**Kick-off: AC servo motor for machine axes**

Our machine-building customers need a servo motor for feed and lifting axes driven by belt or pinion. It must hold a hanging load when power goes, and know its position when power returns. We want an AC servo motor with a holding brake, multi-turn position feedback and a terminal box.

**Duty**
- 12 N m at standstill, 43 N m peak, 3.2 kW at 3,200 rpm, 5,000 rpm at most, from a drive on 400 V mains (DC link 550 to 700 V).
- 1,000 N across the middle of the shaft end and 250 N along it. Bearing life is at least 15,000 h at 3,200 rpm.
- Holds 9 N m without power; 24 V is available for release.
- Keeps its position over 3,000 turns while switched off, even if the shaft is turned.

**Fit**
- Pilot and bolt circle of IEC 60072 flange FF165: 130 j6 x 3.5 and 165 mm, but with four 11 mm holes and a flange 140 mm square.
- Plain shaft end 24 k6 x 50, with an M8 centre thread.
- At most 360 mm behind the mounting face and 110 mm above the axis; elsewhere nothing outside the flange's square.
- At most 18 kg.
- Screened cables, wired on site: power 12 to 15 mm, feedback 7 to 8.8 mm. They leave to the rear or the front without extra parts, and bear a pull of 150 N.

**Surroundings**
- IP65, with oil and coolant spray at the flange. 40 °C air, no fan.
- Anything that is replaced on a schedule must be reachable with the motor on its machine.

**Business**
- 6,000 a year, at a factory cost of €480 or less. Tooling must pay back within two years.
- We wind, machine, grind, press and assemble in house. Regional suppliers offer sand, gravity, pressure and investment casting, forging, extrusion, sheet metal work, stamping, plastic and rubber moulding, sintering, plating, painting and electronics.

The designer's answer:

**What the axis asks of shaft and bearings**

1. **Loads.** 3.2 kW at 3,200 rpm is 9.5 N m. The copper heats most at the 12 N m standstill torque, but the iron at speed, so either point may set the heating; 43 N m sets the strength. The side load acts 25 mm in front of the mounting face. At the shaft's shoulder it bends the 24 mm section with 25 N m, or 18 MPa. Peak torque adds 16 MPa of shear, together 33 MPa. Even a threefold notch effect at the shoulder makes that only 100 MPa, against some 250 MPa of fatigue strength for C45 in bending.

2. **Bearings.** A 6206 sits in front and a 6204 behind, with centres 22 and 252 mm behind the mounting face. The front one carries 1,000 x 277/230 = 1,204 N, or about 1,240 N with its share of the rotor's weight. Its life is (19,500/1,240)³ million turns, about 20,000 h at 3,200 rpm. The rear one carries about 230 N across and 370 N along, a preload of 120 N included. That is equivalent to about 800 N, and (12,700/800)³ million turns are again about 20,000 h.

**Getting 12 N m into a 140 mm square**

3. **Wide and short.** The stator is 130 mm across, with an 86 mm bore and a 120 mm stack. At the magnets' outer radius of 42.1 mm, 12 N m is a shear of 9 kPa, modest for a motor without a fan; the peak is 32 kPa. A 110 mm stator would leave room for a finned wall. But torque goes with diameter squared times length, so it needs a stack of 168 mm. The motor would then reach 373 mm behind the flange, over the 360 allowed.

4. **Rotor.** Thirty-two neodymium magnets sit in four rows of eight. Each row is turned by 3.75°, so the four skew the rotor by one slot of 15° against cogging. At 5,000 rpm a 17.9 g magnet pulls outward with about 200 N. The glue sees 0.26 MPa; the 0.3 mm glass bandage alone would see about 28 MPa. The running gap is 0.6 mm. Windows in the laminations save about 1.2 kg. The 4 mm core key could carry the peak alone: 43 N m at 17 mm is 2,530 N, or about 17 MPa on its flank, where steel bears over 100.

5. **Holding the stator when hot.** Aluminium grows away from steel, so a 0.1 mm shrink fit on 130 mm is gone after 70 K. Two 18 mm lands therefore centre the stack, and epoxy fills a band between them. It cures at 150 °C, while the housing is widest, so cooling presses the joint together. If the hot epoxy bears 3 MPa, its 80 mm band holds over 6,000 N m.

**One casting from machine face to stator**

6. **Housing.** An extruded barrel with a separate flange and tie rods needs another sealed, centred joint between pilot and stator. One casting saves that machining and serves the cost aim. The flange is 14 mm thick and the barrel wall about 4 mm between its ribs and flats. Heavy corners and ribs beside thin wall trap porosity in pressure casting, so the housing is A356, gravity die-cast with risers feeding the corners.

**A brake gap of 0.3 mm that heat must not change**

7. **Brake.** A bought permanent-magnet brake holds 11 N m and is released by 24 V. It bolts to the bearing wall in the rear housing.

8. **Locate the shaft beside the brake.** With the front bearing located, 195 mm of aluminium and steel would lie between it and the brake's poles. At 60 K that shifts the gap by 0.13 mm, nearly half of it. So circlips locate the rear bearing, and the front one floats against a 120 N wave washer. Shims on both sides of the brake's hub set the gap.

**Position without power, in the hot end**

9. **Feedback.** An optical multi-turn encoder puts more electronics into the heat and is the dearer purchase. A frameless resolver is only iron and copper. A board behind it counts the turns from a lithium cell while the drive is off. The cell faces the rear cover, which comes off with four screws.

**Cables that leave either way**

10. **Terminal box.** The lid's four screws form a symmetric pattern, so lid and frame turn round together; a lug keys one to the other. Turned forward, the entry clears the housing by 3 mm. Two rubber seals close on the cables, and a bar clamps both on their folded-back screens.

11. **Keeping leads off the brake.** An aluminium tongue passes 1.5 mm outside the armature. The winding's leads run over it and up through a rubber-lined hole.

**Keeping spray out**

12. **Seals.** A two-lip seal of 30 x 42 x 7 faces the machine. O-rings seal both round joints, squeezed by 22%. The box's gaskets go from 1.5 to 1.2 mm, where bare metal pads meet; these also earth frame and lid.

**Making**

- Housing: A356, bored from the rear, then turned at the flange on a mandrel in that bore.
- Rear housing, cover, frame, lid, gland block and entry plate: A380, pressure die-cast. Turning is kept to the two round pieces' joints and seats.
- Laminations: 0.5 mm M400-50A, 240 for the stator and 240 for the rotor. At 1.44 million of each a year, progressive dies pay. The 79.8 mm rotor sheet comes from the stator's 86 mm slug.
- Shaft: C45, turned and ground, with a hardened seal track. Balancing plates: C45, turned.
- Lead guard: 5052 sheet, blanked and bent. Cable clamp: S355 flat bar, sawn, drilled and zinc plated.
- Terminal carrier: PA6-GF30 V0, injection moulded.
- Cable seals: moulded NBR. Grommets: moulded FKM, for the heat. Gaskets: die-cut NBR.
- Slot wedges: phenolic laminate, sawn.
- Feedback board: FR4, populated by an electronics supplier.
- Bought: bearings, brake, resolver, magnets, seals, circlips, shims, sockets, plugs, cell and screws.

**Assembly**

1. Stack, line, wind and wedge the stator; tie in the thermistors and impregnate.
2. Shrink and bond it into the housing; lay in the wave washer.
3. Build the rotor on its shaft, bandage it, cure, balance and magnetise.
4. Press on the front bearing; fit key, shims and brake hub.
5. Screw brake and guard into the rear housing. Try it on the rotor, read the gap and correct the shims. Then press in the rear bearing.
6. Guide this pack into the stator between centres, against the magnets' pull. Take the plugs up into the box and tighten the joint.
7. Fit and align the resolver, then fit the board.
8. Fit grommets, carrier, sockets and plugs, then the cover.
9. Connect the earth, close the box, press in the shaft seal, test and paint.

For service, two notches let a screwdriver lift the rear cover. With a single cell holder, the drive's supply would have to stay on to keep the count, and that puts hands into a machine that can start. So the board has two holders, each with its own diode, and one is left empty. The new cell goes in there before the old one comes out, with the drive locked off. The holders' middles are 30 mm apart, which leaves 15 mm for fingers between the cells, and they cover less than a fifth of the board's rear face.

**Check against the brief**

- 12 and 43 N m, 3.2 kW, 5,000 rpm on 400 V: to be tested, with the temperature rise at 40 °C and no fan. The losses at standstill and at 3,200 rpm must be worked out first.
- Shaft loads: met by calculation, 33 MPa before notch effect and 100 with it, against some 250. Bearing life: met by calculation, about 20,000 h at either bearing; grease life when hot is to be tested.
- Holding 9 N m: missed for a hanging load. The brake's rating of 11 N m covers it only 1.22 times, and what it holds hot is to be tested, since a warm magnet pulls less. Brakes of hanging axes are commonly tested at 1.3 times the load, here 11.7 N m, so a stronger brake that gives this when hot must be chosen; it may cost length, current and money. A wider one may foul the guard and the winding's leads, so its fit must be checked.
- 3,000 turns without power: to be tested; the board's counter needs at least 12 bits, and its current must be worked out, since that sets how long the 0.8 Ah cell lasts.
- Flange and shaft end: met, with a pilot of 130 j6 x 3.5, four 11 mm holes on 165 mm, a 140 mm square, and a plain shaft end of 24 k6 x 50 with M8.
- Space: met, 325 of 360 mm behind the face over the entry's screw heads, 99.5 of 110 mm above the axis, and within the 140 mm square.
- Mass: met, 14.6 kg against 18, to be confirmed on the scales.
- Cable sizes and both directions: met at the entry, where bores of 15.5 and 9 mm pass the thickest cables and lips of 11 and 6 mm close on the thinnest; the room for the wires inside, with the entry turned forward, is to be tested. Pull of 150 N: to be tested. With 500 N on the clamp's screw the power cable gets 208 N, so it needs a friction of 0.36 on its two faces. Smooth metal on a braid may give less, so bar and cradle need teeth, or the screw more force, before release.
- IP65 and spray: to be tested.
- Service on the machine: met for the cell; missed for the shaft seal where that is changed on a schedule, since the motor must come off for it. The machine itself covers the seal, so we know no cheap cure: may the motor come off for this one job?
- €480 and payback: not costed; parts, labour and tooling must be added up before release. The one-piece housing, die-cast covers, shared lamination strip, resolver and phenolic wedges serve it.

Trade-offs I accept, but for the wedges:
- The board may reach about 90 °C at rated power and 105 °C at the winding's cut-out, an estimate to be tested. It has a 150 °C cell and needs high-temperature components.
- Phenolic wedges are commonly rated below the winding's 150 °C cut-out. This stays open: unless an ageing test clears them, epoxy glass of the same section, which is dearer, must replace them.
- The entry plate and gland block are not split, so cables are threaded before their plugs are wired.
- The brake's gap is set by hand on every motor.

The model that follows still has the 11 N m brake. That holds up its release, since a hanging load could drop.

design.py (build123d, millimetres) builds the pieces and their assembly, and ends with product, the parts list, where each made piece names the folder of its shop programs. Its other words: bodies: what moves as one, the first standing still; joins: how the copies of a body hold; joints: a tree, each at 0 in the pose drawn; after: joints that move first; holds_by: the pair that keeps a setting, or hand, or load; stops: copies that meet at the end of a range; cables: drawn only; order: each copy with the way it comes from, and how far; show: about six seconds of the product at work; stands: false if it is held, hung or bolted down; mounted: what a wall, door or bench holds; part_of: the larger machine; in_place: wound, tied or threaded where it sits; yearly: how many are made in a year; spec: the ratings, loads, sizes and flows of such a product; drives: what moves each axis; tools: tool points with their payload. Part 1 of 3:

FILE: design.py
"""AC servo motor, 140 mm flange, 12 N m, with holding brake, multiturn resolver and terminal box.

Round pieces are built about z, which is the motor's axis (+z toward the shaft end, +y up).
The pieces of the terminal box are built as they lie (x along the motor, z up).
"""
import functools
import math

from build123d import *


# ---------------------------------------------------------------- housing with flange
FLANGE = 140
FLANGE_T = 14
FLANGE_R = 11
BOLT_CIRCLE, BOLT_HOLE = 165, 11  # four M10
PILOT_D, PILOT_H, PILOT_WALL = 130, 3.5, 4.5  # j6
HOUSING_L = 210
BARREL_R = 69
FLAT_W = 50  # the four flats, flush with the flange
CROWN_SINK, CROWN_FALL = 0.1, 1.5  # the side flats have a crease along their middle, just under the flange's edge, and fall away from it by this angle
STEP_X, STEP_Y = 44, 61  # corner of the step beside the top and bottom flats
BOSS_CIRCLE, BOSS_ANGLE, BOSS_R = 140, 36, 6.5  # the ribs that take the rear housing's screws
ROOT_R = 2  # where the ribs run into the flange
DRAFT, RIB_DRAFT = 0.7, 1.5  # flange and ribs lean from the die's parting
MARK_D, MARK_DEPTH = 9, 0.3  # ejector marks
FLANGE_MARKS, STEP_MARKS, STEP_MARK_Y = 45, (24, 180), 56.5
STOCK, CAST_STOCK = 0.6, 1.2  # on the machined faces of pressure and of gravity die castings
DISH_DEPTH, FRONT_WALL = 7, 4.2  # the end wall behind the pilot
RISER_AT, RISER_D = 68, 60  # four pads in the dish carry the feet of the risers that feed the flange
FRONT_RIBS, FRONT_RIB_T, FRONT_RIB_H = 8, 3, 7
REGISTER_D = 131  # takes the rear housing's spigot
DOWEL_D, DOWEL_L, DOWEL_AT = 3, 10, (39.5, 57)  # clocks the rear housing
DOWEL_OUT = 3

# ---------------------------------------------------------------- stator
STACK_L, SHEET_T = 120, 0.5
SHEETS = round(STACK_L / SHEET_T)
STACK_FRONT = -53
STACK_REAR = STACK_FRONT - STACK_L
# Shrunk in and bonded. Two lands centre the stack, and a shallow band between them holds heat-conducting epoxy. That cures at 150 C, while the housing is widest,
# so the seat stays under pressure at every working temperature; at 3 MPa, hot, the band holds 6,000 N m or 90 kN
STATOR_D, STATOR_BORE, SHRINK_FIT = 130, 86, 0.1
BOND_LAND, BOND_GAP, BOND_RAMP = 18, 0.1, 2
NOTCH_W, NOTCH_AT, NOTCH_ANGLE = 4, 63.4, 300  # lines the sheets up on the stacking jig, and turns the pack's leads to the top on the press
SLOTS, TOOTH_W, SLOT_MOUTH = 24, 5.4, 2.6
WEDGE_AT, SLOT_FROM, SLOT_TO = 43.9, 45.2, 57.5  # radii
LINER_T, LINER_OUT, LINER_LAP = 0.25, 5, 4.6  # the liner's two lips are folded over the coil, one on the other
COIL_FROM = SLOT_FROM + 2 * LINER_T + 0.1
COILS, COIL_SPAN = 12, 3  # single layer, two tiers; a coil spans three slots
INNER_TIER, OUTER_TIER = (21, 28.5), (LINER_OUT, 20.5)  # how far the coil ends stand from the stack
OUTER_TIER_R, TAPE_T = (57.8, 62.3), 0.25
COIL_ROOM_D, COIL_ROOM_L = 128, 20
THERMISTOR_D, THERMISTOR_L = 3, 10
THERMISTOR_R, THERMISTOR_COILS = 51, (10, 8, 6)  # one bead on a coil of each phase

# ---------------------------------------------------------------- rotor
POLES, MAGNET_ROWS, MAGNET_T, MAGNET_ARC = 8, 4, 3, 38
STAGGER = 360 / SLOTS / MAGNET_ROWS  # north and south take turns round each row, and the rows skew the rotor by one slot
AIR_GAP, BANDAGE_T = 0.6, 0.3
MAGNET_D = STATOR_BORE - 2 * (AIR_GAP + BANDAGE_T)
CORE_D = MAGNET_D - 2 * MAGNET_T
NIB_W, NIB_H = 4.6, 0.8  # eight nibs on the core's rim place the magnets
GLUE_LINE = 0.05
CORE_SEAT, CORE_FIT = 34, 0.05
WINDOW_R, SPOKE_W = (21, 32), 4
CORE_KEY, CORE_KEY_DEPTH, CORE_NOTCH = 4, 2.5, 1.8  # DIN 6885: the square key, its depth in the shaft and in the core
INDEX = 90 + STAGGER  # the bore has a notch for each row of magnets: a row's laminations are turned by this, and its nibs give the skew
BALANCE_D, BALANCE_T = 81, 5  # steel, so that their fit holds when hot; they reach just far enough up the magnets' ends to stop them

# ---------------------------------------------------------------- bearings and seals
FRONT_BEARING = (30, 62, 16)  # 6206, floating
REAR_BEARING = (20, 47, 14)  # 6204, located
K_FIT = 0.01  # k5 under the bearings, k6 on the shaft end
# DIN 988 shims, chosen at assembly from 0.1 to 1: one takes the end play out of the rear bearing, and two set the brake's gap
SHIM_T, BEARING_SHIM, BRAKE_SHIM = 0.5, (37, 47), (25, 35)
WAVE_OD, WAVE_ID, WAVE_T, WAVE_HIGH = 61.6, 52.3, 0.7, 2.8  # pressed to this height, it gives 120 N
WAVE_SEAT = -(DISH_DEPTH + FRONT_WALL)
FRONT_BEARING_AT = WAVE_SEAT - WAVE_HIGH - FRONT_BEARING[2]  # its rear face
FRONT_HUB_END = FRONT_BEARING_AT - 1
SEAL_D, SEAL_OD, SEAL_W = 30, 42, 7  # DIN 3760 AS
SEAL_TRACK = SEAL_D - 0.05  # h11, so that the bearing slips over it
SEAL_BOSS, SEAL_SEAT, SEAL_LIP_D = 1.5, 9, 35  # the boss lies behind the shaft's shoulder, clear of a hub that is drawn home
CORD, GROOVE_DEPTH, GROOVE_W, GROOVE_AT = 2, 1.55, 2.7, 1.8  # O-rings on the two spigots, stretched 2 to 3%
RAMP, RAMP_L = 0.7, 1.6  # the bores open wider than the rings
SPIGOT_PLAY = 0.05
BORE_CLIP = dict(t=1.75, lug=6.4, b=4.4, hole=2.5, groove=49.5, slot=1.85, gap=7.3)  # DIN 472 47
BEARING_CLIP = dict(t=1.2, lug=4, b=2.6, hole=2, groove=19, slot=1.3, gap=3.6)  # DIN 471 20
HUB_CLIP = dict(t=1.2, lug=4.4, b=3, hole=2, groove=23.9, slot=1.3, gap=4.2)  # DIN 471 25

# ---------------------------------------------------------------- rear housing; z = 0 at its joint with the housing
REAR_L, PLATE_T = 98, 6
CONE_R, CONE_END = 67, 13.5
REAR_R = (57.5, 56.5)  # at the cone and at the cover
COVER_CIRCLE, COVER_ANGLE = 114, 53
RIB_R, RIB_FOOT = (7, 4.2), (11.5, 9.5)  # the four screw ribs, at the plate and at the cover
SPIGOT_L, SPIGOT_BORE = 7, 124
BRAKE_SEAT, WALL_T = 31, 4  # the bearing wall
WALL_BORE = 41  # centres the brake
BEARING_SEAT = BRAKE_SEAT + WALL_T
BORE_GROOVE_AT = 0.05 - BEARING_SEAT - REAR_BEARING[2] - SHIM_T
RESOLVER_SEAT, HUB_END, HUB_R = 53, 63, 29.5
CLAMP_CIRCLE, CLAMP_ANGLES = 61, (90, 210, 330)
BOARD_SEAT, POST_CIRCLE, POST_ANGLE, POST_R = 84, 82, 55, 3.5
COVER_BORE, COVER_BORE_L = 106, 7
PEDESTAL_W, PEDESTAL_WALL = (56, 54), 4  # at its front and rear ends
NECK_W = 59
LEAD_WAY, FEEDBACK_WAY = (30, 13, 34), (-30.5, 10, 26)  # through the pedestal's floor: place along the box, length, width
WAY_R, WAY_DEPTH = 4.5, 20.5
LEAD_FLOOR, FEEDBACK_FLOOR = (57.5, 7.1), (56.7, 6.1)  # the floor's crown over the axis, and from there down to the way's lowest edge
GROMMET_WALL, GROMMET_LIP, GROMMET_BEAD, GROMMET_BORE, GROMMET_SLIT = 1.3, 0.9, 0.6, 6, 1.5
NECK_ROOM, NECK_SLOT, NECK_SLOT_ENDS = (44, 12.5), (3, 10), ((16, 66.2), (23, 65.5))  # widths and depths
RIB_CORE_D, RIB_CORE_END = (8, 6.8, 5.2), 60  # at the cone, at the bearing wall and at its end

# ---------------------------------------------------------------- rear cover; z = 0 at its joint
COVER_RIM, COVER_H, COVER_WALL = 3.5, 8, 2.5
COVER_CONE_R, COVER_FACE_R, COVER_FIELD_R = 54, 48, 44
COVER_RIBS, COVER_RIB_T = 24, 1.6
COVER_EYE_D, COVER_SPOT_D, COVER_SPOT_CIRCLE = 20, 14, 62
COVER_SPIGOT_L, COVER_SPIGOT_BORE = 6, 98
COVER_PRY, COVER_PRY_ANGLES = (1.7, 9, 1.2), (248, 292)  # depth, width and height of two notches underneath, to prise it off

# ---------------------------------------------------------------- terminal box; x = 0 at its middle
BOX_AT, BOX_L, BOX_W, BOX_R = -264, 86, 56, 3
BOX_SCREW_X, BOX_SCREW_Y = 38.5, 23.5
BOX_OPENING = (77, 47)
GASKET_T, GASKET_SET, GASKET_CLEAR = 1.5, 1.2, 1.6  # free, squeezed, and its distance from each screw's axis
FRAME_H, SILL_H = 5.6, 3.6
PRY_AT, PRY_L, PRY_H, PRY_DEPTH = -2, 10, 1, 1.2
LUG_AT, LUG_D, LUG_H = (-41, 3.3), 3.2, 3  # keys the lid to the frame, so that they turn round only together
LID_H, LID_FLANGE, LID_WALL, LID_R, LID_DRAFT = 21.5, 4, 2.5, 3, 2
LID_END = -51.5  # the lid overhangs the pedestal toward the cable entry
HOOD = [(41.5, 14), (31, 27.3), (-31, 27.3), (-36, 19.5), (-44, 19.5), (-44, 28)]  # half of the hood's outline, with the notch for a screw
ROOM = [(38.6, 13), (29.8, 24.6), (-29.5, 24.6), (-34.6, 17), (-48.5, 17)]  # half of its inside
BLOCK_T, ENTRY_T, ENTRY_R = 3.5, 3, 4
ENTRY_Z, ENTRY_SCREW_Y = 9, 22.5  # height of the screws over the lid's joint
# The two cable ports: place across and over the lid's joint, clear bore, then the seal's outside and the hole that is pierced in its skin
POWER_PORT = dict(y=-8.3, z=9.75, d=15.5, seal=19.5, pierced=11)  # for a screened cable of 12 to 15, 4 x 2.5 mm2 and two pairs
FEEDBACK_PORT = dict(y=11.6, z=8, d=9, seal=13, pierced=6)  # for a screened cable of 7 to 8.8
PORTS = (POWER_PORT, FEEDBACK_PORT)
BLANK_T, BLANK_SKIN, POCKET_TAPER = 4.2, 1.5, 0.2
GRIP_AT, GRIP_SEAT, GRIP_BOSS_D = (-32, 3.3), 6, 8  # the cable clamp's screw, between the cables
GRIP_BAR, CRADLE_T, CRADLE_Z = (12, 32, 4), 3, 10.5
CARRIER_X, CARRIER_W, CARRIER_T, CARRIER_SINK = (-19.5, 19, 25), 45.4, 3, 9  # its rear edge, front edge and ears; it lies so deep in the pedestal
CARRIER_POST_X, CARRIER_POST_Y, CARRIER_POST_R = (-11, 21), 19, 3.1
EARTH_POST, EARTH_SINK, BOX_POST_R = (-26.5, -18.3), 3, 4
# The sockets take the cables' screw-clamp plugs from above, with 23 mm of room under the lid, and the motor's own plugs from the front (first pole, poles, key's place)
POWER_SOCKET = dict(at=(3.5, -7.5), size=(16, 27), mouth=8, poles=(1, 4), pitch=6.35, plugs=[(1, 3, 3)])  # earth, W, U, V
BRAKE_SOCKET = dict(at=(4.5, 14.5), size=(14, 13), mouth=6, poles=(1, 4), pitch=2.5, plugs=[(0, 2, 1), (2, 2, -1)])  # thermistors and brake
FEEDBACK_SOCKET = dict(at=(-13, 4), size=(9, 18), mouth=7, poles=(2, 5), pitch=3, plugs=[])  # crimped on its cable
SOCKET_H, SOCKET_TAIL, SOCKET_PLAY, WIRE_H = 10, 5.3, 0.2, 5.1
NOSE_L, PLUG_OUT, PLUG_T = 5, 6, 6  # the motor's plugs, in and out of their sockets
BARRIER_AT, BARRIER_L, BARRIER_H = (-6.5, 3), 22, 9

# ---------------------------------------------------------------- brake, resolver and board
BRAKE_D, BRAKE_L, BRAKE_BORE = 76, 24, 37
BRAKE_FLANGE_D, BRAKE_FLANGE_T, BRAKE_CIRCLE, BRAKE_ANGLES = 94, 3, 85, (30, 150, 270)
BRAKE_COIL = (25, 33, 7, 21)  # radii, then heights
ARMATURE_T, BRAKE_GAP, BRAKE_SPRING_T = 5.2, 0.3, 0.5
HUB_BORE, HUB_NECK, HUB_L, HUB_FLANGE_D, HUB_FLANGE_T = 25, 35, 24, 70, 5
RIVET_D, RIVET_CIRCLE = 4, 58
GUARD_T, GUARD_W, GUARD_L, GUARD_AT = 1.5, 38, 33, 39.5  # a tongue between the armature and the leads; its underside's height over the axis
GUARD_TOP, GUARD_R, GUARD_CORNER = 47.5, (39, 52), 3
KEY_B, KEY_H, KEY_L, KEY_DEPTH = 8, 7, 20, 4  # DIN 6885 A
RESOLVER_D, RESOLVER_L, RESOLVER_BODY_D, RESOLVER_BORE, RESOLVER_ROTOR_D = 52.4, 22, 48, 12, 30  # size 21
CLAMP_D, CLAMP_T, CLAMP_HEEL = 12, 3, 0.5  # the resolver's flange stands proud of the hub by the heel's height
BOARD_D, BOARD_T, BOARD_NOTCH = 90, 1.6, 37
CELL_D, CELL_L, CELL_AT = 14.5, 25, ((0, -15), (0, 15))  # 1/2 AA; the second holder is empty until the cell is changed
PLUG_H, PLUG_DEPTH, PLUG_PITCH = 4.8, 7.6, 2  # PH series

# ---------------------------------------------------------------- places along the axis, from the flange's face
AXIS_HEIGHT = FLANGE / 2
REAR_AT = -HOUSING_L
COVER_AT = REAR_AT - REAR_L
BRAKE_AT = REAR_AT - BRAKE_SEAT
POLE_AT = BRAKE_AT + BRAKE_L
HUB_AT = POLE_AT + ARMATURE_T + BRAKE_GAP + BRAKE_SPRING_T + HUB_FLANGE_T  # its front face
REAR_BEARING_AT = REAR_AT - BEARING_SEAT - REAR_BEARING[2]  # its rear face
RESOLVER_AT = REAR_AT - RESOLVER_SEAT  # its front face
BOARD_AT = REAR_AT - BOARD_SEAT
FRAME_Z = FLANGE + GASKET_SET
LID_Z = FRAME_Z + FRAME_H + GASKET_SET
CARRIER_TOP = FLANGE - CARRIER_SINK + CARRIER_T

# ---------------------------------------------------------------- shaft; z = 0 at its shoulder
SHAFT_D, SHAFT_L = 24, 50  # DIN 748, k6, plain
CENTRE_M, CENTRE_THREAD, CENTRE_DEPTH = 8, 19, 25  # thread and depth of DIN 332 D M8, under a plain cone
CENTRE_CONE, REAR_CENTRE = 11, 4
SHOULDER_D, SHOULDER_CONE = 28, 2  # the cone behind the shoulder leads the seal's lips on
COLLAR_D, NECK_D = 38, 30
COLLAR_END = STACK_FRONT + BALANCE_T
SEAT_END = STACK_REAR - BALANCE_T - 2
STUB_M, STUB_PITCH, STUB_L = 10, 0.75, 7
SHAFT_END = RESOLVER_AT - RESOLVER_L - STUB_L
KEY_AT = HUB_AT - HUB_L / 2

# Tapped holes: thread, its depth, the drill's depth
TAP_DRILL = {3: 2.5, 4: 3.3, 5: 4.2, 8: 6.8}
CLEARANCE = {3: 3.4, 4: 4.5, 5: 5.5}
PITCH = {3: 0.5, 4: 0.7, 5: 0.8, 8: 1.25}
HOUSING_TAP, COVER_TAP, BOX_TAP, SMALL_TAP, EARTH_TAP, GRIP_TAP = (5, 12, 15), (4, 10.5, 13), (3, 10, 12), (3, 8, 10), (4, 8, 10), (4, 9.5, 12)

UP = (Align.CENTER, Align.CENTER, Align.MIN)
DOWN = (Align.CENTER, Align.CENTER, Align.MAX)


def tan(degrees):
    return math.tan(math.radians(degrees))


def polar(radius, degrees):
    return radius * math.cos(math.radians(degrees)), radius * math.sin(math.radians(degrees))


def four(x, y):
    """A point and its three mirror images."""
    return [(x, y), (-x, y), (-x, -y), (x, -y)]


HOUSING_SCREWS = four(*polar(BOSS_CIRCLE / 2, BOSS_ANGLE))
COVER_SCREWS = four(*polar(COVER_CIRCLE / 2, COVER_ANGLE))
BOARD_SCREWS = four(*polar(POST_CIRCLE / 2, POST_ANGLE))
BOX_SCREWS = four(BOX_SCREW_X, BOX_SCREW_Y)
CARRIER_POSTS = [(x, side * CARRIER_POST_Y) for x in CARRIER_POST_X for side in (1, -1)]
BOLTS = four(*polar(BOLT_CIRCLE / 2, 45))
RISERS = four(*polar(RISER_AT, 45))
BRAKE_SCREWS = [polar(BRAKE_CIRCLE / 2, a) for a in BRAKE_ANGLES]
CLAMP_SCREWS = [polar(CLAMP_CIRCLE / 2, a) for a in CLAMP_ANGLES]
# The pedestal's top in the rear housing's coordinates, with the axes of the terminal box
PEDESTAL_TOP = Plane(origin=(0, FLANGE / 2, BOX_AT - REAR_AT), x_dir=(0, 0, 1), z_dir=(0, 1, 0))


def outline(points, plane=Plane.XY):
    """A sketch through corners (u, v) or (u, v, corner radius)."""
    with BuildSketch() as flat:
        with BuildLine():
            Polyline(*[p[:2] for p in points], close=True)
        make_face()
        for p in points:
            if len(p) > 2 and p[2]:
                fillet(flat.vertices().sort_by_distance((p[0], p[1], 0))[0], p[2])
    return plane * flat.sketch


def section(*points):
    """Half of a round piece's section, through (radius, z) or (radius, z, corner radius)."""
    return outline(points, Plane.XZ)


def both_sides(half):
    """An outline that is symmetric about the u axis, from its upper half."""
    return [*half, *[(p[0], -p[1], *p[2:]) for p in reversed(half)]]


def tapped(tap):
    """Section of a blind tapped hole that goes down from z = 0."""
    m, thread, depth = tap
    r = TAP_DRILL[m] / 2
    return section((0, 0), (m / 2, 0), (m / 2, -thread), (r, -thread), (r, -depth), (0, -depth - r / tan(70)))


@functools.cache
def tapped_hole(tap):
    with BuildPart() as hole:
        revolve(tapped(tap), Axis.Z)
    return hole.part


# ================================================================ housing
def ribbed_outline(flats, lean=RIB_DRAFT):
    """The housing's section: a barrel with four flats, four steps and four screw ribs. Its die opens along x."""
    bx, by = HOUSING_SCREWS[0]
    half, slope = FLAT_W / 2, tan(lean)
    with BuildSketch() as quarter:
        Circle(BARREL_R)
        Rectangle(FLANGE, FLANGE, align=Align.MIN, mode=Mode.INTERSECT)
        add(outline([(0, 0), (half, 0), (half, flats), (0, flats)]))
        add(outline([(0, 0), (flats, 0), (flats, half - (flats - FLANGE / 2) * slope), (0, half + FLANGE / 2 * slope)]))
        add(outline([(0, 0), (STEP_X, 0), (STEP_X, STEP_Y, 1.5), (STEP_X - 4, STEP_Y + 0.5, 4), (NECK_W / 2, 65.5, 4), (0, 68)]))
        add(outline([(30, by - BOSS_R - (bx - 30) * slope), (bx + BOSS_R, by - BOSS_R + BOSS_R * slope, BOSS_R - 0.3), (bx + BOSS_R, by + BOSS_R - BOSS_R * slope, BOSS_R - 0.3), (30, by + BOSS_R + (bx - 30) * slope)]))
        hollows = [v for v in quarter.vertices() if abs(math.hypot(v.X, v.Y) - BARREL_R) < 0.01]
        fillet([*hollows, quarter.vertices().sort_by_distance((half, 66, 0))[0]], ROOT_R + 0.2)
        mirror(about=Plane.YZ)
        mirror(about=Plane.XZ)
    return quarter.sketch


def flange_outline():
    """The flange's square; its top and bottom fall away from the parting line."""
    half = FLANGE / 2
    edge = half - half * tan(DRAFT)
    return outline([(0, half), (-half, edge, FLANGE_R), (-half, -edge, FLANGE_R), (0, -half), (half, -edge, FLANGE_R), (half, edge, FLANGE_R)])


def beyond_crowns():
    """What lies outside the two side flats."""
    ridge, reach = FLANGE / 2 - CROWN_SINK, FLAT_W / 2 + 5
    with BuildSketch() as outside:
        add(outline([(ridge, 0), *both_sides([(ridge - reach * tan(CROWN_FALL), reach), (ridge + 5, reach)])]))
        mirror(about=Plane.YZ)
    return outside.sketch


def stator_core_r(z):
    """Radius of the housing's cored bore, which narrows toward the flange."""
    return STATOR_D / 2 - CAST_STOCK - (z - STACK_REAR) * tan(DRAFT)


def flange_dish(top):
    """The hollow between pilot ring and seal boss, round the risers' pads."""
    inner, boss, face = PILOT_D / 2 - PILOT_WALL, SEAL_OD / 2 + 4.5, CAST_STOCK - SEAL_BOSS
    with BuildPart() as dish:
        with BuildSketch(Plane.XY.offset(top)) as mouth:
            Circle(inner)
            with Locations(*RISERS):
                Circle(RISER_D / 2, mode=Mode.SUBTRACT)
            fillet(mouth.vertices(), 4)
        extrude(amount=-top - DISH_DEPTH, taper=3)
        fillet(dish.faces().sort_by(Axis.Z)[0].edges(), ROOT_R)
        revolve(section((0, face), (boss, face), (boss + 0.5, -DISH_DEPTH, ROOT_R), (boss + 4, -DISH_DEPTH), (boss + 4, -DISH_DEPTH - 1), (0, -DISH_DEPTH - 1)), Axis.Z, mode=Mode.SUBTRACT)
    return dish.part


@functools.cache
def housing_casting():
    """The housing as it leaves the die, with stock on the faces that are machined."""
    half, rear, wide = FLANGE / 2, -HOUSING_L - CAST_STOCK, FLANGE / 2 + 12
    seat_r, floor, hub_r = FRONT_BEARING[1] / 2 - CAST_STOCK, WAVE_SEAT, FRONT_BEARING[1] / 2 + 4
    back = lambda x: -FLANGE_T - (half - x) * tan(DRAFT)
    with BuildPart() as casting:
        # flange and ribbed body, blended into each other and trimmed to the square
        extrude(outline([(-wide, CAST_STOCK), (-wide, back(wide)), (0, back(0)), (wide, back(wide)), (wide, CAST_STOCK)], Plane.XZ), wide, both=True)
        extrude(Plane.XY.offset(rear) * ribbed_outline(half + 5), -rear - 5, dir=(0, 0, 1))
        roots = [e for e in casting.edges() if all(abs(p.Z - back(abs(p.X))) < 0.01 and max(abs(p.X), abs(p.Y)) < wide - 1 for p in (e @ 0, e @ 0.5, e @ 1))]
        fillet(roots, ROOT_R)
        extrude(Plane.XY.offset(5) * flange_outline(), HOUSING_L + 10, dir=(0, 0, -1), mode=Mode.INTERSECT)
        extrude(Plane.XY.offset(-FLANGE_T - 0.1) * beyond_crowns(), HOUSING_L, dir=(0, 0, -1), mode=Mode.SUBTRACT)
        # pilot ring, and the dish between it and the seal's boss
        top = PILOT_H + CAST_STOCK
        revolve(section((0, 0), (PILOT_D / 2 + 3.2, 0), (PILOT_D / 2 + 3.2, CAST_STOCK), (PILOT_D / 2 + CAST_STOCK + 0.2, CAST_STOCK, 1.5), (PILOT_D / 2 + CAST_STOCK, top), (0, top)), Axis.Z)
        add(flange_dish(top + 1), mode=Mode.SUBTRACT)
        # room for the stator, round the front bearing's hub
        revolve(section((0, rear - 1), (stator_core_r(rear - 1), rear - 1), (stator_core_r(floor), floor, 2), (hub_r + 0.7, floor, 2), (hub_r, FRONT_HUB_END - CAST_STOCK), (0, FRONT_HUB_END - CAST_STOCK)), Axis.Z, mode=Mode.SUBTRACT)
        for k in range(FRONT_RIBS):
            rib = outline([(-FRONT_RIB_T / 2 - 0.5, floor + 1), (-FRONT_RIB_T / 2, floor - FRONT_RIB_H), (FRONT_RIB_T / 2, floor - FRONT_RIB_H), (FRONT_RIB_T / 2 + 0.5, floor + 1)], Plane.XZ.offset(hub_r - 1))
            extrude(Rot(0, 0, (k + 0.5) * 360 / FRONT_RIBS) * rib, STATOR_D / 2 - hub_r, dir=(*polar(1, (k + 0.5) * 360 / FRONT_RIBS - 90), 0))
        # cored seats for bearing and seal
        relief, seal_r, lip_r = WAVE_ID / 2 - 1, SEAL_OD / 2 - CAST_STOCK, SEAL_LIP_D / 2 - CAST_STOCK
        revolve(section((0, FRONT_HUB_END - 2), (seat_r, FRONT_HUB_END - 2), (seat_r - 0.7, floor - CAST_STOCK, 1.5), (relief, floor - CAST_STOCK), (relief - 0.5, floor + 0.3), (lip_r, floor + 0.3),
                        (lip_r + 0.2, -SEAL_SEAT + CAST_STOCK), (seal_r - 0.4, -SEAL_SEAT + CAST_STOCK, 1.5), (seal_r, 2), (0, 2)), Axis.Z, mode=Mode.SUBTRACT)
        # ejector marks
        marks = [(-half, side * FLANGE_MARKS, -FLANGE_T / 2) for side in (1, -1)] + [(-STEP_X, side * STEP_MARK_Y, -z) for side in (1, -1) for z in STEP_MARKS]
        for (x, y, z), d in zip(marks, [MARK_D] * 2 + [MARK_D - 2] * 4):
            with Locations(Plane(origin=(x + MARK_DEPTH, y, z), z_dir=(-1, 0, 0))):
                Cone(d / 2, d / 2 + 0.4, 1, align=UP, mode=Mode.SUBTRACT)
    return casting.part


def bond_band():
    """The band for the epoxy in the stator's seat, as (radius, z) from the rear."""
    seat, floor, rear, front = STATOR_D / 2, (STATOR_D + SHRINK_FIT) / 2 + BOND_GAP, STACK_REAR + BOND_LAND, STACK_FRONT - BOND_LAND
    return [(seat, rear), (floor, rear + BOND_RAMP), (floor, front - BOND_RAMP), (seat, front)]


def make_housing():
    rear, pilot, seat, register = -HOUSING_L, PILOT_D / 2, FRONT_BEARING[1] / 2, REGISTER_D / 2
    with BuildPart() as housing:
        add(housing_casting())
        # mounting face and pilot
        revolve(section((100, 0), (pilot, 0), (pilot, PILOT_H - 0.5), (pilot - 0.5, PILOT_H), (33, PILOT_H), (33, 6), (100, 6)), Axis.Z, mode=Mode.SUBTRACT)
        # the seal's boss and seat
        revolve(section((0, 2), (30, 2), (30, -SEAL_BOSS), (SEAL_OD / 2 + 0.4, -SEAL_BOSS), (SEAL_OD / 2, -SEAL_BOSS - 1), (SEAL_OD / 2, -SEAL_SEAT), (SEAL_LIP_D / 2, -SEAL_SEAT), (SEAL_LIP_D / 2, WAVE_SEAT - 1), (0, WAVE_SEAT - 1)), Axis.Z, mode=Mode.SUBTRACT)
        # from the rear: joint face, register, stator seat and bearing seat
        revolve(section((0, rear - 2), (100, rear - 2), (100, rear), (register + RAMP, rear), (register, rear + RAMP_L), (register, STACK_REAR - 4), (STATOR_D / 2, STACK_REAR - 2), *bond_band(), (STATOR_D / 2, STACK_FRONT),
                        (COIL_ROOM_D / 2, STACK_FRONT), (COIL_ROOM_D / 2, STACK_FRONT + COIL_ROOM_L), (COIL_ROOM_D / 2 - 2, FRONT_HUB_END),
                        (seat + 0.5, FRONT_HUB_END), (seat, FRONT_HUB_END + 0.8), (seat, WAVE_SEAT), (0, WAVE_SEAT)), Axis.Z, mode=Mode.SUBTRACT)
        with Locations(*BOLTS):
            Cylinder(BOLT_HOLE / 2, FLANGE_T + 1, align=DOWN, mode=Mode.SUBTRACT)
        with Locations(*[Location((x, y, rear), (180, 0, 0)) for x, y in HOUSING_SCREWS]):
            add(tapped_hole(HOUSING_TAP), mode=Mode.SUBTRACT)
        with Locations((*DOWEL_AT, rear)):
            Cylinder(DOWEL_D / 2 - 0.01, DOWEL_L - DOWEL_OUT + 1, align=UP, mode=Mode.SUBTRACT)
    return housing.part


# ================================================================ rear housing and cover
def screw_rib(radius, foot):
    """Section of a screw rib on the +x side of the round housing: a round back with two sloping flanks."""
    centre, root = COVER_CIRCLE / 2, REAR_R[1] - 2.2
    reach = math.hypot(centre - root, foot)
    touch = math.degrees(math.atan2(foot, root - centre) - math.acos(radius / reach))
    u, v = polar(radius, touch)
    with BuildSketch() as rib:
        with BuildLine():
            Polyline((centre + u, v), (root, foot), (root, -foot), (centre + u, -v))
            ThreePointArc((centre + u, -v), (centre + radius, 0), (centre + u, v))
        make_face()
    return rib.sketch


COVER_ANGLES = (COVER_ANGLE, 180 - COVER_ANGLE, 180 + COVER_ANGLE, -COVER_ANGLE)


def barrel_section(start):
    """The round housing's outside, from z = start back to the cover."""
    return [(0, start), (CONE_R, start), (CONE_R, -PLATE_T), (REAR_R[0], -CONE_END, ROOT_R), (REAR_R[1], -REAR_L - STOCK), (0, -REAR_L - STOCK)]


@functools.cache
def pedestal_room():
    """The pedestal's hollow, down to the round housing, with its screw bosses and posts."""
    length, width = BOX_L - 2 * PEDESTAL_WALL - 2, PEDESTAL_W[1] - 2 * PEDESTAL_WALL + 1
    with BuildPart() as room:
        with BuildSketch(PEDESTAL_TOP.offset(STOCK)) as mouth:
            Rectangle(length, width)
            with Locations(*BOX_SCREWS):
                Circle(BOX_POST_R, mode=Mode.SUBTRACT)
            fillet([v for v in mouth.vertices() if abs(v.X) > length / 2 - 0.1 or abs(v.Y) > width / 2 - 0.1], 2)
        extrude(amount=-22, taper=2.5)
        # the carrier's posts and the earth screw's stand lower than its face, each tied to a side wall
        for places, sink, r in ((CARRIER_POSTS, CARRIER_SINK, CARRIER_POST_R), ([EARTH_POST], EARTH_SINK, BOX_POST_R)):
            with BuildSketch(PEDESTAL_TOP.offset(-sink)):
                with Locations(*[(x, y + math.copysign(5, y)) for x, y in places]):
                    SlotCenterToCenter(10, 2 * r, rotation=90)
            extrude(amount=-20, taper=-2.5, mode=Mode.SUBTRACT)
        revolve(section(*barrel_section(0)), Axis.Z, mode=Mode.SUBTRACT)
    return room.part


@functools.cache
def rear_casting():
    """The rear housing as it leaves the die."""
    end, half, box = -REAR_L - STOCK, FLANGE / 2, BOX_AT - REAR_AT
    front, wall, spigot = box + BOX_L / 2, -BEARING_SEAT - 0.5, REGISTER_D / 2 + STOCK
    with BuildPart() as casting:
        # the plate, to the housing's section, and its neck up to the pedestal
        plate = Plane.XY.offset(STOCK) * (ribbed_outline(half) - beyond_crowns())
        extrude(plate, -front + STOCK, dir=(0, 0, -1), taper=RIB_DRAFT)
        with BuildSketch(Plane.XY.offset(-PLATE_T)):
            Rectangle(2 * FLANGE, 2 * FLANGE)
            Rectangle(NECK_W, FLANGE, align=(Align.CENTER, Align.MIN), mode=Mode.SUBTRACT)
        extrude(amount=-10, taper=-RIB_DRAFT, mode=Mode.SUBTRACT)
        revolve(section(*barrel_section(-1)), Axis.Z)
        for angle in COVER_ANGLES:
            loft([Rot(0, 0, angle) * Pos(0, 0, z) * screw_rib(r, foot) for z, r, foot in zip((-PLATE_T + 1, end), RIB_R, RIB_FOOT)])
        # seats for the screws' heads, in the cone
        with Locations(*[(x, y, -PLATE_T) for x, y in HOUSING_SCREWS]):
            Cone(5.6, 5.2, 6, align=DOWN, mode=Mode.SUBTRACT)
        # pedestal
        extrude(outline(both_sides([(BOX_L / 2, PEDESTAL_W[0] / 2), (0.5 - BOX_L / 2, PEDESTAL_W[1] / 2, BOX_R)]), PEDESTAL_TOP.offset(STOCK)), 25, dir=(0, -1, 0))
        add(pedestal_room(), mode=Mode.SUBTRACT)
        with Locations(*[PEDESTAL_TOP * Pos(x, y, STOCK) for x, y in BOX_SCREWS]):
            Cone(0.85, 1.1, BOX_TAP[1], align=DOWN, mode=Mode.SUBTRACT)  # cored leads for the drill
        revolve(section((0, 0), (spigot + 1.2, 0), (spigot + 1.2, STOCK), (spigot + 0.1, STOCK, 0.8), (spigot - 0.2, SPIGOT_L + STOCK), (0, SPIGOT_L + STOCK)), Axis.Z)
        # the brake's room, with a raised seat
        bore, pad = SPIGOT_BORE / 2, BRAKE_FLANGE_D / 2 + 1
        revolve(section((0, SPIGOT_L + 2), (bore, SPIGOT_L + 2), (bore - 0.6, -3, 3), (53.7, -10.5, 3), (53, -BRAKE_SEAT - 0.5, 1.5), (pad + 0.5, -BRAKE_SEAT - 0.5), (pad, -BRAKE_SEAT + STOCK), (0, -BRAKE_SEAT + STOCK)), Axis.Z, mode=Mode.SUBTRACT)
        # the neck is cored out: from inside, where the leads pass, and from the joint face
        with BuildSketch(Plane.XY.offset(-2)) as room:
            Circle(bore - 0.7)
            Rectangle(NECK_ROOM[0], FLANGE, align=(Align.CENTER, Align.MIN), mode=Mode.INTERSECT)
            fillet(room.vertices(), 3)
        extrude(amount=2 - NECK_ROOM[1], taper=3, mode=Mode.SUBTRACT)
        for slot in neck_slots():
            extrude(slot, NECK_SLOT[1] + 1, dir=(0, 0, -1), taper=3, mode=Mode.SUBTRACT)
        # the resolver's room, round the hub; cored seats in the hub
        seat, recess = REAR_BEARING[1] / 2 - STOCK, RESOLVER_D / 2 - STOCK
        revolve(section((0, end - 1), (COVER_BORE / 2 - 0.4, end - 1), (COVER_BORE / 2 - 1.8, wall, 2), (HUB_R + 0.8, wall, 2), (HUB_R, -HUB_END - STOCK), (recess + 0.2, -HUB_END - STOCK), (recess - 0.3, -RESOLVER_SEAT - STOCK, 0.8),
                        (seat + 0.3, -RESOLVER_SEAT - STOCK), (seat - 0.4, -BEARING_SEAT - STOCK, 0.8), (WALL_BORE / 2 - STOCK + 0.2, -BEARING_SEAT - STOCK), (WALL_BORE / 2 - STOCK - 0.2, -BRAKE_SEAT + 2), (0, -BRAKE_SEAT + 2)), Axis.Z, mode=Mode.SUBTRACT)
        # bosses for the brake's and the clamps' screws, and the board's posts, tied to the wall
        with Locations(*[(x, y, wall + 1) for x, y in BRAKE_SCREWS]):
            Cone(4, 4.4, 6, align=DOWN)
        with Locations(*[(x, y, wall + 1) for x, y in CLAMP_SCREWS]):
            Cone(3.3, 4.1, HUB_END + STOCK + wall + 1, align=DOWN)
        for x, y in BOARD_SCREWS:
            turn = Rot(0, 0, math.degrees(math.atan2(y, x)))
            loft([turn * Pos(0, 0, z) * post_section(grow) for z, grow in ((wall + 1, 1.2), (-BOARD_SEAT, 0))])
        # the screw ribs are cored out from the front
        for angle in COVER_ANGLES:
            loft([Rot(0, 0, angle) * Pos(0, 0, z) * flute_section(d) for z, d in zip((-3, -BRAKE_SEAT - 0.5), RIB_CORE_D)], mode=Mode.SUBTRACT)
        with Locations(*[(x, y, -BRAKE_SEAT) for x, y in COVER_SCREWS]):
            Cone(RIB_CORE_D[2] / 2, RIB_CORE_D[1] / 2 - 0.1, RIB_CORE_END - BRAKE_SEAT, align=DOWN, mode=Mode.SUBTRACT)
    return casting.part


def flute_section(width):
    with BuildSketch() as flute:
        SlotCenterPoint((COVER_CIRCLE / 2 - 2.5, 0), (COVER_CIRCLE / 2, 0), width)
    return flute.sketch


def neck_slots(grow=0):
    """The mouths of two cored slots in the joint face."""
    (x0, y0), (x1, y1) = NECK_SLOT_ENDS
    with BuildSketch(Plane.XY.offset(STOCK + 1)) as slots:
        SlotCenterPoint(((x0 + x1) / 2, (y0 + y1) / 2), (x1, y1), NECK_SLOT[0] + 2 * grow)
        mirror(about=Plane.YZ)
    return slots.sketch.faces()


def post_section(grow):
    """A post for the board, with the rib that ties it to the wall."""
    with BuildSketch() as post:
        with Locations((POST_CIRCLE / 2, 0)):
            Circle(POST_R + grow)
            Rectangle((COVER_BORE - POST_CIRCLE) / 2 + 1, 2.5 + 2 * grow, align=(Align.MIN, Align.CENTER))
    return post.sketch


def spigot_cut(diameter, length, bore):
    """What the lathe takes off round a spigot that stands on z = 0: the joint face, the O-ring's groove and a lead-in."""
    r = (diameter - SPIGOT_PLAY) / 2
    return section((100, 0), (r, 0), (r, GROOVE_AT), (diameter / 2 - GROOVE_DEPTH, GROOVE_AT), (diameter / 2 - GROOVE_DEPTH, GROOVE_AT + GROOVE_W), (r, GROOVE_AT + GROOVE_W),
                   (r, length - 0.5), (r - 0.5, length), (bore / 2 - 2, length), (bore / 2 - 2, length + 2), (100, length + 2))


def make_rear_housing():
    seat, recess, groove, mouth = REAR_BEARING[1] / 2, RESOLVER_D / 2, BORE_GROOVE_AT, COVER_BORE / 2
    with BuildPart() as rear:
        add(rear_casting())
        revolve(spigot_cut(REGISTER_D, SPIGOT_L, SPIGOT_BORE), Axis.Z, mode=Mode.SUBTRACT)
        # the brake's seat and centring bore
        revolve(section((0, -BRAKE_SEAT + 2), (BRAKE_FLANGE_D / 2 + 2, -BRAKE_SEAT + 2), (BRAKE_FLANGE_D / 2 + 2, -BRAKE_SEAT), (WALL_BORE / 2 + 0.4, -BRAKE_SEAT), (WALL_BORE / 2, -BRAKE_SEAT - 0.4), (WALL_BORE / 2, -BEARING_SEAT - 1), (0, -BEARING_SEAT - 1)), Axis.Z, mode=Mode.SUBTRACT)
        # from the rear: the cover's face and bore, the resolver's recess, the bearing's seat and its circlip groove
        revolve(section((0, -REAR_L - 2), (70, -REAR_L - 2), (70, -REAR_L), (mouth + RAMP, -REAR_L), (mouth, -REAR_L + RAMP_L), (mouth, -REAR_L + COVER_BORE_L), (mouth - 1, -REAR_L + COVER_BORE_L + 1), (35.5, -REAR_L + COVER_BORE_L + 1), (35.5, -HUB_END),
                        (recess + 0.4, -HUB_END), (recess, -HUB_END + 0.4), (recess, -RESOLVER_SEAT), (seat + 0.4, -RESOLVER_SEAT), (seat, -RESOLVER_SEAT + 0.4),
                        (seat, groove - BORE_CLIP["slot"]), (BORE_CLIP["groove"] / 2, groove - BORE_CLIP["slot"]), (BORE_CLIP["groove"] / 2, groove), (seat, groove), (seat, -BEARING_SEAT), (0, -BEARING_SEAT)), Axis.Z, mode=Mode.SUBTRACT)
        # holes along the axis
        with Locations(*HOUSING_SCREWS):
            Cylinder(CLEARANCE[5] / 2, PLATE_T + 0.5, align=DOWN, mode=Mode.SUBTRACT)
        with Locations(DOWEL_AT):
            Cylinder(DOWEL_D / 2 + 0.05, DOWEL_OUT + 0.5, align=DOWN, mode=Mode.SUBTRACT)
        with Locations(*[(x, y, -BRAKE_SEAT) for x, y in BRAKE_SCREWS]):
            Cylinder(2, 12, align=DOWN, mode=Mode.SUBTRACT)  # M4, through
        for places, z, tap in ((COVER_SCREWS, -REAR_L, COVER_TAP), (BOARD_SCREWS, -BOARD_SEAT, SMALL_TAP), (CLAMP_SCREWS, -HUB_END, SMALL_TAP)):
            with Locations(*[Location((x, y, z), (180, 0, 0)) for x, y in places]):
                add(tapped_hole(tap), mode=Mode.SUBTRACT)
        # the pedestal's face, its holes and the two ways for the leads
        with Locations(PEDESTAL_TOP):
            Box(BOX_L + 4, BOX_W + 4, 2, align=UP, mode=Mode.SUBTRACT)
        for places, sink, tap in ((BOX_SCREWS, 0, BOX_TAP), (CARRIER_POSTS, CARRIER_SINK, SMALL_TAP), ([EARTH_POST], EARTH_SINK, EARTH_TAP)):
            with Locations(*[PEDESTAL_TOP * Pos(x, y, -sink) for x, y in places]):
                add(tapped_hole(tap), mode=Mode.SUBTRACT)
        with BuildSketch(PEDESTAL_TOP):
            for x, length, width in (LEAD_WAY, FEEDBACK_WAY):
                with Locations((x, 0)):
                    RectangleRounded(length, width, WAY_R)
        extrude(amount=-WAY_DEPTH, mode=Mode.SUBTRACT)
    return rear.part


def cover_notches():
    """The two notches in the cover's joint face, which take a screwdriver's blade."""
    depth, width, height = COVER_PRY
    with BuildPart() as notches:
        for angle in COVER_PRY_ANGLES:
            with Locations(Rot(0, 0, angle) * Pos(REAR_R[1], 0)):
                Box(2 * depth, width, 2 * height)
    return notches.part


@functools.cache
def cover_casting():
    """The rear cover as it leaves the die."""
    spigot, bore, top, inside = COVER_BORE / 2 + STOCK, COVER_SPIGOT_BORE / 2, COVER_SPIGOT_L + STOCK, COVER_WALL - COVER_H + MARK_DEPTH
    with BuildPart() as casting:
        revolve(section((0, top), (spigot - 0.2, top), (spigot + 0.1, STOCK, 0.8), (REAR_R[1], STOCK), (REAR_R[1] - 0.2, -COVER_RIM), (COVER_CONE_R, -COVER_RIM), (COVER_FACE_R - 0.5, -COVER_H, 1),
                        (COVER_FIELD_R + 0.3, -COVER_H), (COVER_FIELD_R, -COVER_H + MARK_DEPTH), (0, -COVER_H + MARK_DEPTH)), Axis.Z)
        for angle in COVER_ANGLES:
            loft([Rot(0, 0, angle) * Pos(0, 0, z) * screw_rib(r, RIB_FOOT[1]) for z, r in ((STOCK, RIB_R[1]), (-COVER_RIM, RIB_R[1] - 0.2))])
        # small ribs round the cone, left out under the screws' heads
        gusset = outline([(COVER_FACE_R - 2, -COVER_RIM + 0.5), (REAR_R[1] - 0.6, -COVER_RIM + 0.5), (REAR_R[1] - 0.7, -COVER_RIM - 0.3), (COVER_FACE_R + 0.4, -COVER_H + 0.3), (COVER_FACE_R - 2, -COVER_H + 0.3)], Plane.XZ)
        for k in range(COVER_RIBS):
            angle = (k + 0.5) * 360 / COVER_RIBS
            if all(abs((angle - a + 180) % 360 - 180) > 5 for a in COVER_ANGLES):
                extrude(Rot(0, 0, angle) * gusset, COVER_RIB_T / 2, both=True)
        with Locations(*[(x, y, -COVER_RIM) for x, y in COVER_SCREWS]):
            Cone(4.6, 4.3, 5, align=DOWN, mode=Mode.SUBTRACT)
        add(cover_notches(), mode=Mode.SUBTRACT)
        # the eye in the middle of the face, and six round spots about it
        with Locations((0, 0, -COVER_H + MARK_DEPTH + 0.5)):
            Cone(COVER_EYE_D / 2 + 0.5, COVER_EYE_D / 2, 1, align=DOWN, mode=Mode.SUBTRACT)
        with Locations((0, 0, -COVER_H + 2 * MARK_DEPTH)):
            with PolarLocations(COVER_SPOT_CIRCLE / 2, 6):
                Cone(COVER_SPOT_D / 2 + 0.5, COVER_SPOT_D / 2, 1, align=DOWN, mode=Mode.SUBTRACT)
        revolve(section((0, top + 1), (bore + 0.5, top + 1), (bore, -2.5, 2), (bore - 3.5, inside, 2), (0, inside)), Axis.Z, mode=Mode.SUBTRACT)
    return casting.part


def make_rear_cover():
    with BuildPart() as cover:
        add(cover_casting())
        revolve(spigot_cut(COVER_BORE, COVER_SPIGOT_L, COVER_SPIGOT_BORE), Axis.Z, mode=Mode.SUBTRACT)
        with Locations(*COVER_SCREWS):
            Cylinder(CLEARANCE[4] / 2, COVER_RIM + 0.5, align=DOWN, mode=Mode.SUBTRACT)
    return cover.part


# ================================================================ terminal box
def box_outline():
    """The box in plan."""
    return both_sides([(BOX_L / 2, BOX_W / 2, BOX_R), (-BOX_L / 2, BOX_W / 2, BOX_R)])


def gasket_outline(end=None):
    """The box in plan, cut away round the screws and the frame's pads; with an end, out to the cable entry."""
    x, y, front, side = BOX_SCREW_X - GASKET_CLEAR, BOX_SCREW_Y - GASKET_CLEAR, BOX_L / 2, BOX_W / 2
    rear = [(-front - 0.3, y, 0.6), (-front - 0.3, side, 0.6), (end, side, 0.6)] if end else [(-front, y, 0.6)]
    return both_sides([(front, y, 0.6), (x, y, GASKET_CLEAR), (x, side, 0.6), (-x, side, 0.6), (-x, y, GASKET_CLEAR), *rear])


def box_opening(lug=False):
    """The way through frame and gaskets, clear of the four screws; with a notch round the frame's lug, if asked."""
    x, y, (u, v), r = BOX_OPENING[0] / 2, BOX_OPENING[1] / 2, LUG_AT, LUG_D / 2 + 0.5
    way = both_sides([(x, y - 5, 1), (x - 5, y - 5, 3), (x - 5, y, 1), (5 - x, y, 1), (5 - x, y - 5, 3), (-x, y - 5, 1)])
    notch = [(-x, v + r, 1), (u - r, v + r, 1), (u - r, v - r, 1), (-x, v - r, 1)] if lug else []
    return way[:6] + notch + way[6:]


def gasket(end=None):
    with BuildPart() as sheet:
        with BuildSketch():
            add(outline(gasket_outline(end)))
            add(outline(box_opening(lug=bool(end))), mode=Mode.SUBTRACT)
        extrude(amount=GASKET_T)
    return sheet.part


def make_frame_gasket():
    return gasket()


def make_lid_gasket():
    return gasket(LID_END)


def frame_notches():
    """A notch on each side and one in front, to prise the lid off."""
    with BuildPart() as notches:
        with Locations((PRY_AT, BOX_W / 2, 0), (PRY_AT, -BOX_W / 2, 0), Location((BOX_L / 2, 0, 0), (0, 0, 90))):
            Box(PRY_L, 2 * PRY_DEPTH, 2 * PRY_H)
    return notches.part


def make_box_frame():
    """z = 0 is the seat of the lid's gasket."""
    with BuildPart() as frame:
        extrude(outline(box_outline()), FRAME_H + GASKET_SET, dir=(0, 0, -1), taper=2)
        extrude(outline(box_outline()), GASKET_SET, dir=(0, 0, 1))
        # a bare pad is left at each corner of both faces: the screws draw up on metal, which sets the gaskets' squeeze and earths frame and lid
        with BuildSketch(Plane.XY, Plane.XY.offset(-FRAME_H - GASKET_SET)):
            Rectangle(2 * BOX_SCREW_X, 2 * BOX_W)
            Rectangle(2 * BOX_L, 2 * BOX_SCREW_Y)
        extrude(amount=GASKET_SET, mode=Mode.SUBTRACT)
        # the sill under the lid's overhang
        sill = outline(both_sides([(0, BOX_W / 2 - 0.1), (-SILL_H, BOX_W / 2 - 0.3, SILL_H - 0.4)]), Plane(origin=(LID_END, 0, 0), x_dir=(0, 0, 1), z_dir=(-1, 0, 0)))
        extrude(sill, -LID_END - BOX_L / 2 + BOX_R + 0.5, dir=(1, 0, 0))
        split(bisect_by=Plane(origin=(LID_END, 0, 0), z_dir=(1, 0, tan(RIB_DRAFT))))
        extrude(outline(box_opening()), FRAME_H, dir=(0, 0, -1), taper=-3.5, mode=Mode.SUBTRACT)
        with Locations(*[(x, y, GASKET_SET) for x, y in BOX_SCREWS]):
            Cone(CLEARANCE[3] / 2 + 0.4, CLEARANCE[3] / 2 - 0.04, FRAME_H + 2 * GASKET_SET, align=DOWN, mode=Mode.SUBTRACT)
        add(frame_notches(), mode=Mode.SUBTRACT)
        # the lug stands in the lid's neck; a lid that lies the other way round rides on it
        with Locations(LUG_AT):
            Cone(LUG_D / 2, LUG_D / 2 - 0.3, GASKET_SET + LUG_H, align=UP)
    return frame.part


def lid_room():
    return outline(both_sides([(x, y, 2) for x, y in ROOM]))

@functools.cache
def lid_casting():
    """The lid as it leaves the die; z = 0 is its joint face."""
    with BuildPart() as lid:
        corners = [(x, y, r) for (x, y), r in zip(HOOD, (5, 5, 4.5, 2.5, 2.5, 4.5))]
        extrude(outline(both_sides([*corners, (LID_END - 12, BOX_W / 2, 5)])), LID_H, taper=LID_DRAFT)
        fillet(lid.faces().sort_by(Axis.Z)[-1].edges(), LID_R)
        extrude(outline(both_sides([(BOX_L / 2, BOX_W / 2 + 0.05, BOX_R), (LID_END - 5, BOX_W / 2 + 0.05)])), LID_FLANGE, dir=(0, 0, 1), taper=LID_DRAFT)
        split(bisect_by=Plane.YZ.offset(LID_END))
        add(lid_hollow(), mode=Mode.SUBTRACT)
        add(lid_pins(), mode=Mode.SUBTRACT)
        add(lid_ports(), mode=Mode.SUBTRACT)
    return lid.part


@functools.cache
def lid_hollow():
    with BuildPart() as hollow:
        extrude(lid_room(), LID_H - LID_WALL, dir=(0, 0, 1), taper=LID_DRAFT + 0.3)
        fillet(hollow.faces().sort_by(Axis.Z)[-1].edges(), 1)
        add(lid_cradle(), mode=Mode.SUBTRACT)
    return hollow.part


def lid_cradle():
    """A bare rib across the lid with a seat for each cable, and the cored boss for the clamp's screw."""
    with BuildPart() as cradle:
        with BuildSketch(Plane.XY.offset(CRADLE_Z)):
            with Locations((GRIP_AT[0], 0)):
                Rectangle(CRADLE_T, BOX_W)
        extrude(amount=LID_H - CRADLE_Z, taper=-3)
        for port in PORTS:
            with Locations((GRIP_AT[0], port["y"], port["z"])):
                Cylinder(port["d"] / 2, 3 * CRADLE_T, rotation=(0, 90, 0), mode=Mode.SUBTRACT)
        with Locations((*GRIP_AT, GRIP_SEAT)):
            Cone(GRIP_BOSS_D / 2, GRIP_BOSS_D / 2 + 0.7, LID_H - GRIP_SEAT, align=UP)
            Cone(1.55, 1.2, 7.5, align=UP, mode=Mode.SUBTRACT)
    return cradle.part


def lid_pins():
    """The cored holes for its four screws."""
    with BuildPart() as pins:
        with Locations(*BOX_SCREWS):
            Cone(CLEARANCE[3] / 2 + 0.25, CLEARANCE[3] / 2, LID_FLANGE, align=UP)
    return pins.part


def lid_ports():
    """The two cable ports in its end wall."""
    with BuildPart() as ports:
        for port in PORTS:
            with Locations(Plane(origin=(LID_END, port["y"], port["z"]), z_dir=(1, 0, 0))):
                Cone(port["d"] / 2 + 0.3, port["d"] / 2, 5, align=UP)
    return ports.part


def make_lid():
    with BuildPart() as lid:
        add(lid_casting())
        with Locations(*[Plane(origin=(LID_END, y, ENTRY_Z), z_dir=(1, 0, 0)) for y in (ENTRY_SCREW_Y, -ENTRY_SCREW_Y)]):
            Cylinder(2, 10, align=UP, mode=Mode.SUBTRACT)  # M4, through into the notches
        with Locations(Location((*GRIP_AT, GRIP_SEAT), (180, 0, 0))):
            add(tapped_hole(GRIP_TAP), mode=Mode.SUBTRACT)
    return lid.part


def make_cable_clamp():
    """Rocks on its screw and presses both cables, with their braids folded back, into the lid's cradle: strain relief and screen contact."""
    with BuildPart() as bar:
        Box(*GRIP_BAR, align=UP)
        with Locations((0, GRIP_AT[1])):
            Cylinder(CLEARANCE[4] / 2, GRIP_BAR[2], align=UP, mode=Mode.SUBTRACT)
    return bar.part


def entry_outline(grow=0):
    """The cable entry seen from the rear; x across, y up from the screws."""
    low, high = -ENTRY_Z - GASKET_SET - SILL_H - grow, LID_H - ENTRY_Z + grow
    return [(x * (BOX_W / 2 - 0.2 + grow), y, ENTRY_R) for x, y in ((1, low), (1, high), (-1, high), (-1, low))]


def entry_piece(thickness, bores):
    holes = [*[(-port["y"], port["z"] - ENTRY_Z, d) for port, d in zip(PORTS, bores)], *[(side * ENTRY_SCREW_Y, 0, CLEARANCE[4]) for side in (1, -1)]]
    with BuildPart() as piece:
        extrude(outline(entry_outline()), thickness, dir=(0, 0, 1), taper=3)
        for x, y, d in holes:
            with Locations((x, y)):
                Cone(d / 2, d / 2 + POCKET_TAPER, thickness, align=UP, mode=Mode.SUBTRACT)
    return piece.part


def make_gland_block():
    """Holds the two cable seals all round, so that they can give only inward."""
    return entry_piece(BLOCK_T, [port["seal"] + 0.1 for port in PORTS])


def make_entry_plate():
    """Squeezes the seals by 0.7, which closes their bores by about 0.8."""
    return entry_piece(ENTRY_T, [port["d"] for port in PORTS])


def sealing_blank(port):
    """A sealing ring, shut by a skin; pierced along its groove, the skin stretches over the cable as a lip."""
    r, bore, tear, under = port["seal"] / 2, port["d"] / 2 - 0.4, port["pierced"] / 2, BLANK_T - BLANK_SKIN
    with BuildPart() as blank:
        revolve(section((0, under), (bore - 0.1, under, 0.5), (bore, 0), (r, 0), (r + POCKET_TAPER, BLANK_T), (tear + 0.4, BLANK_T), (tear, BLANK_T - 0.4), (tear - 0.4, BLANK_T), (0, BLANK_T)), Axis.Z)
    return blank.part


def make_power_cable_blank():
    return sealing_blank(POWER_PORT)


def make_cable_blank():
    return sealing_blank(FEEDBACK_PORT)


def socket_foot(socket):
    """The size of the foot that snaps through the carrier."""
    w, length = socket["size"]
    return min(w - 4, 8), max(length - 9, 7)


def make_terminal_carrier():
    """Lies on four posts in the pedestal and holds the three sockets."""
    (rear, front, ear), y = CARRIER_X, CARRIER_W / 2
    with BuildPart() as carrier:
        with BuildSketch():
            add(outline(both_sides([(front, y - 8, 2), (ear, y - 8, 2), (ear, y, 2), (rear, y, 2)])[::-1]))
            for socket in (POWER_SOCKET, BRAKE_SOCKET, FEEDBACK_SOCKET):
                with Locations(socket["at"]):
                    Rectangle(*[size + SOCKET_PLAY for size in socket_foot(socket)], mode=Mode.SUBTRACT)
            with Locations(*CARRIER_POSTS):
                Circle(CLEARANCE[3] / 2, mode=Mode.SUBTRACT)
        extrude(amount=CARRIER_T)
        # a barrier between the power side and the feedback socket
        with BuildSketch(Plane.XY.offset(CARRIER_T)):
            with Locations(BARRIER_AT):
                SlotOverall(BARRIER_L, 1.9, rotation=90)
        extrude(amount=BARRIER_H, taper=1)
    return carrier.part


def pole_y(socket, k):
    """A pole's place across, from the socket's middle."""
    return (k - (socket["poles"][1] - 1) / 2) * socket["pitch"]


def plug_nose(socket, plug, tight=0):
    """The keyed part of a motor plug that goes into its socket, from x = 0 toward -x."""
    _, poles, key = plug
    with BuildPart() as nose:
        Box(NOSE_L, poles * socket["pitch"] - 0.8 + tight, PLUG_T - 1, align=(Align.MAX, Align.CENTER, Align.CENTER))
        with Locations((0, key)):
            Box(NOSE_L, 1, PLUG_T / 2 + 0.3, align=(Align.MAX, Align.CENTER, Align.MIN))
    return nose.part


def plug_place(socket, plug):
    """Where a motor plug meets its socket's front, from the socket's origin."""
    first, poles, _ = plug
    return socket["size"][0] / 2, pole_y(socket, first + (poles - 1) / 2), WIRE_H


def panel_socket(socket):
    """A keyed socket that snaps into the carrier; z = 0 is the carrier's top."""
    (w, length), mouth, pitch, foot = socket["size"], socket["mouth"], socket["pitch"], socket_foot(socket)
    with BuildPart() as housing:
        Box(w, length, SOCKET_H, align=UP)
        Box(*foot, SOCKET_TAIL, align=DOWN)
        for side in (1, -1):
            barb = outline([(side * foot[0] / 2, -CARRIER_T - SOCKET_PLAY), (side * (foot[0] / 2 + 0.55), -CARRIER_T - SOCKET_PLAY), (side * foot[0] / 2, -SOCKET_TAIL + 0.3)], Plane.XZ)
            extrude(barb, 3, both=True)
        with Locations((1 + (mouth - w) / 2, 0, 2)):
            Box(mouth, length - 2, SOCKET_H, align=UP, mode=Mode.SUBTRACT)
            with GridLocations(pitch, pitch, *socket["poles"]):
                Cylinder(pitch / 7, SOCKET_H - 4, align=UP)
            with Locations((mouth / 2, pitch / 2 * (socket["poles"][1] % 2))):
                Box(1.6, 1, SOCKET_H - 2, align=UP)  # the key
        for plug in socket["plugs"]:
            with Locations(plug_place(socket, plug)):
                add(plug_nose(socket, plug), mode=Mode.SUBTRACT)
    return housing.part


def make_power_socket():
    return panel_socket(POWER_SOCKET)


def make_brake_socket():
    return panel_socket(BRAKE_SOCKET)


def make_feedback_socket():
    return panel_socket(FEEDBACK_SOCKET)
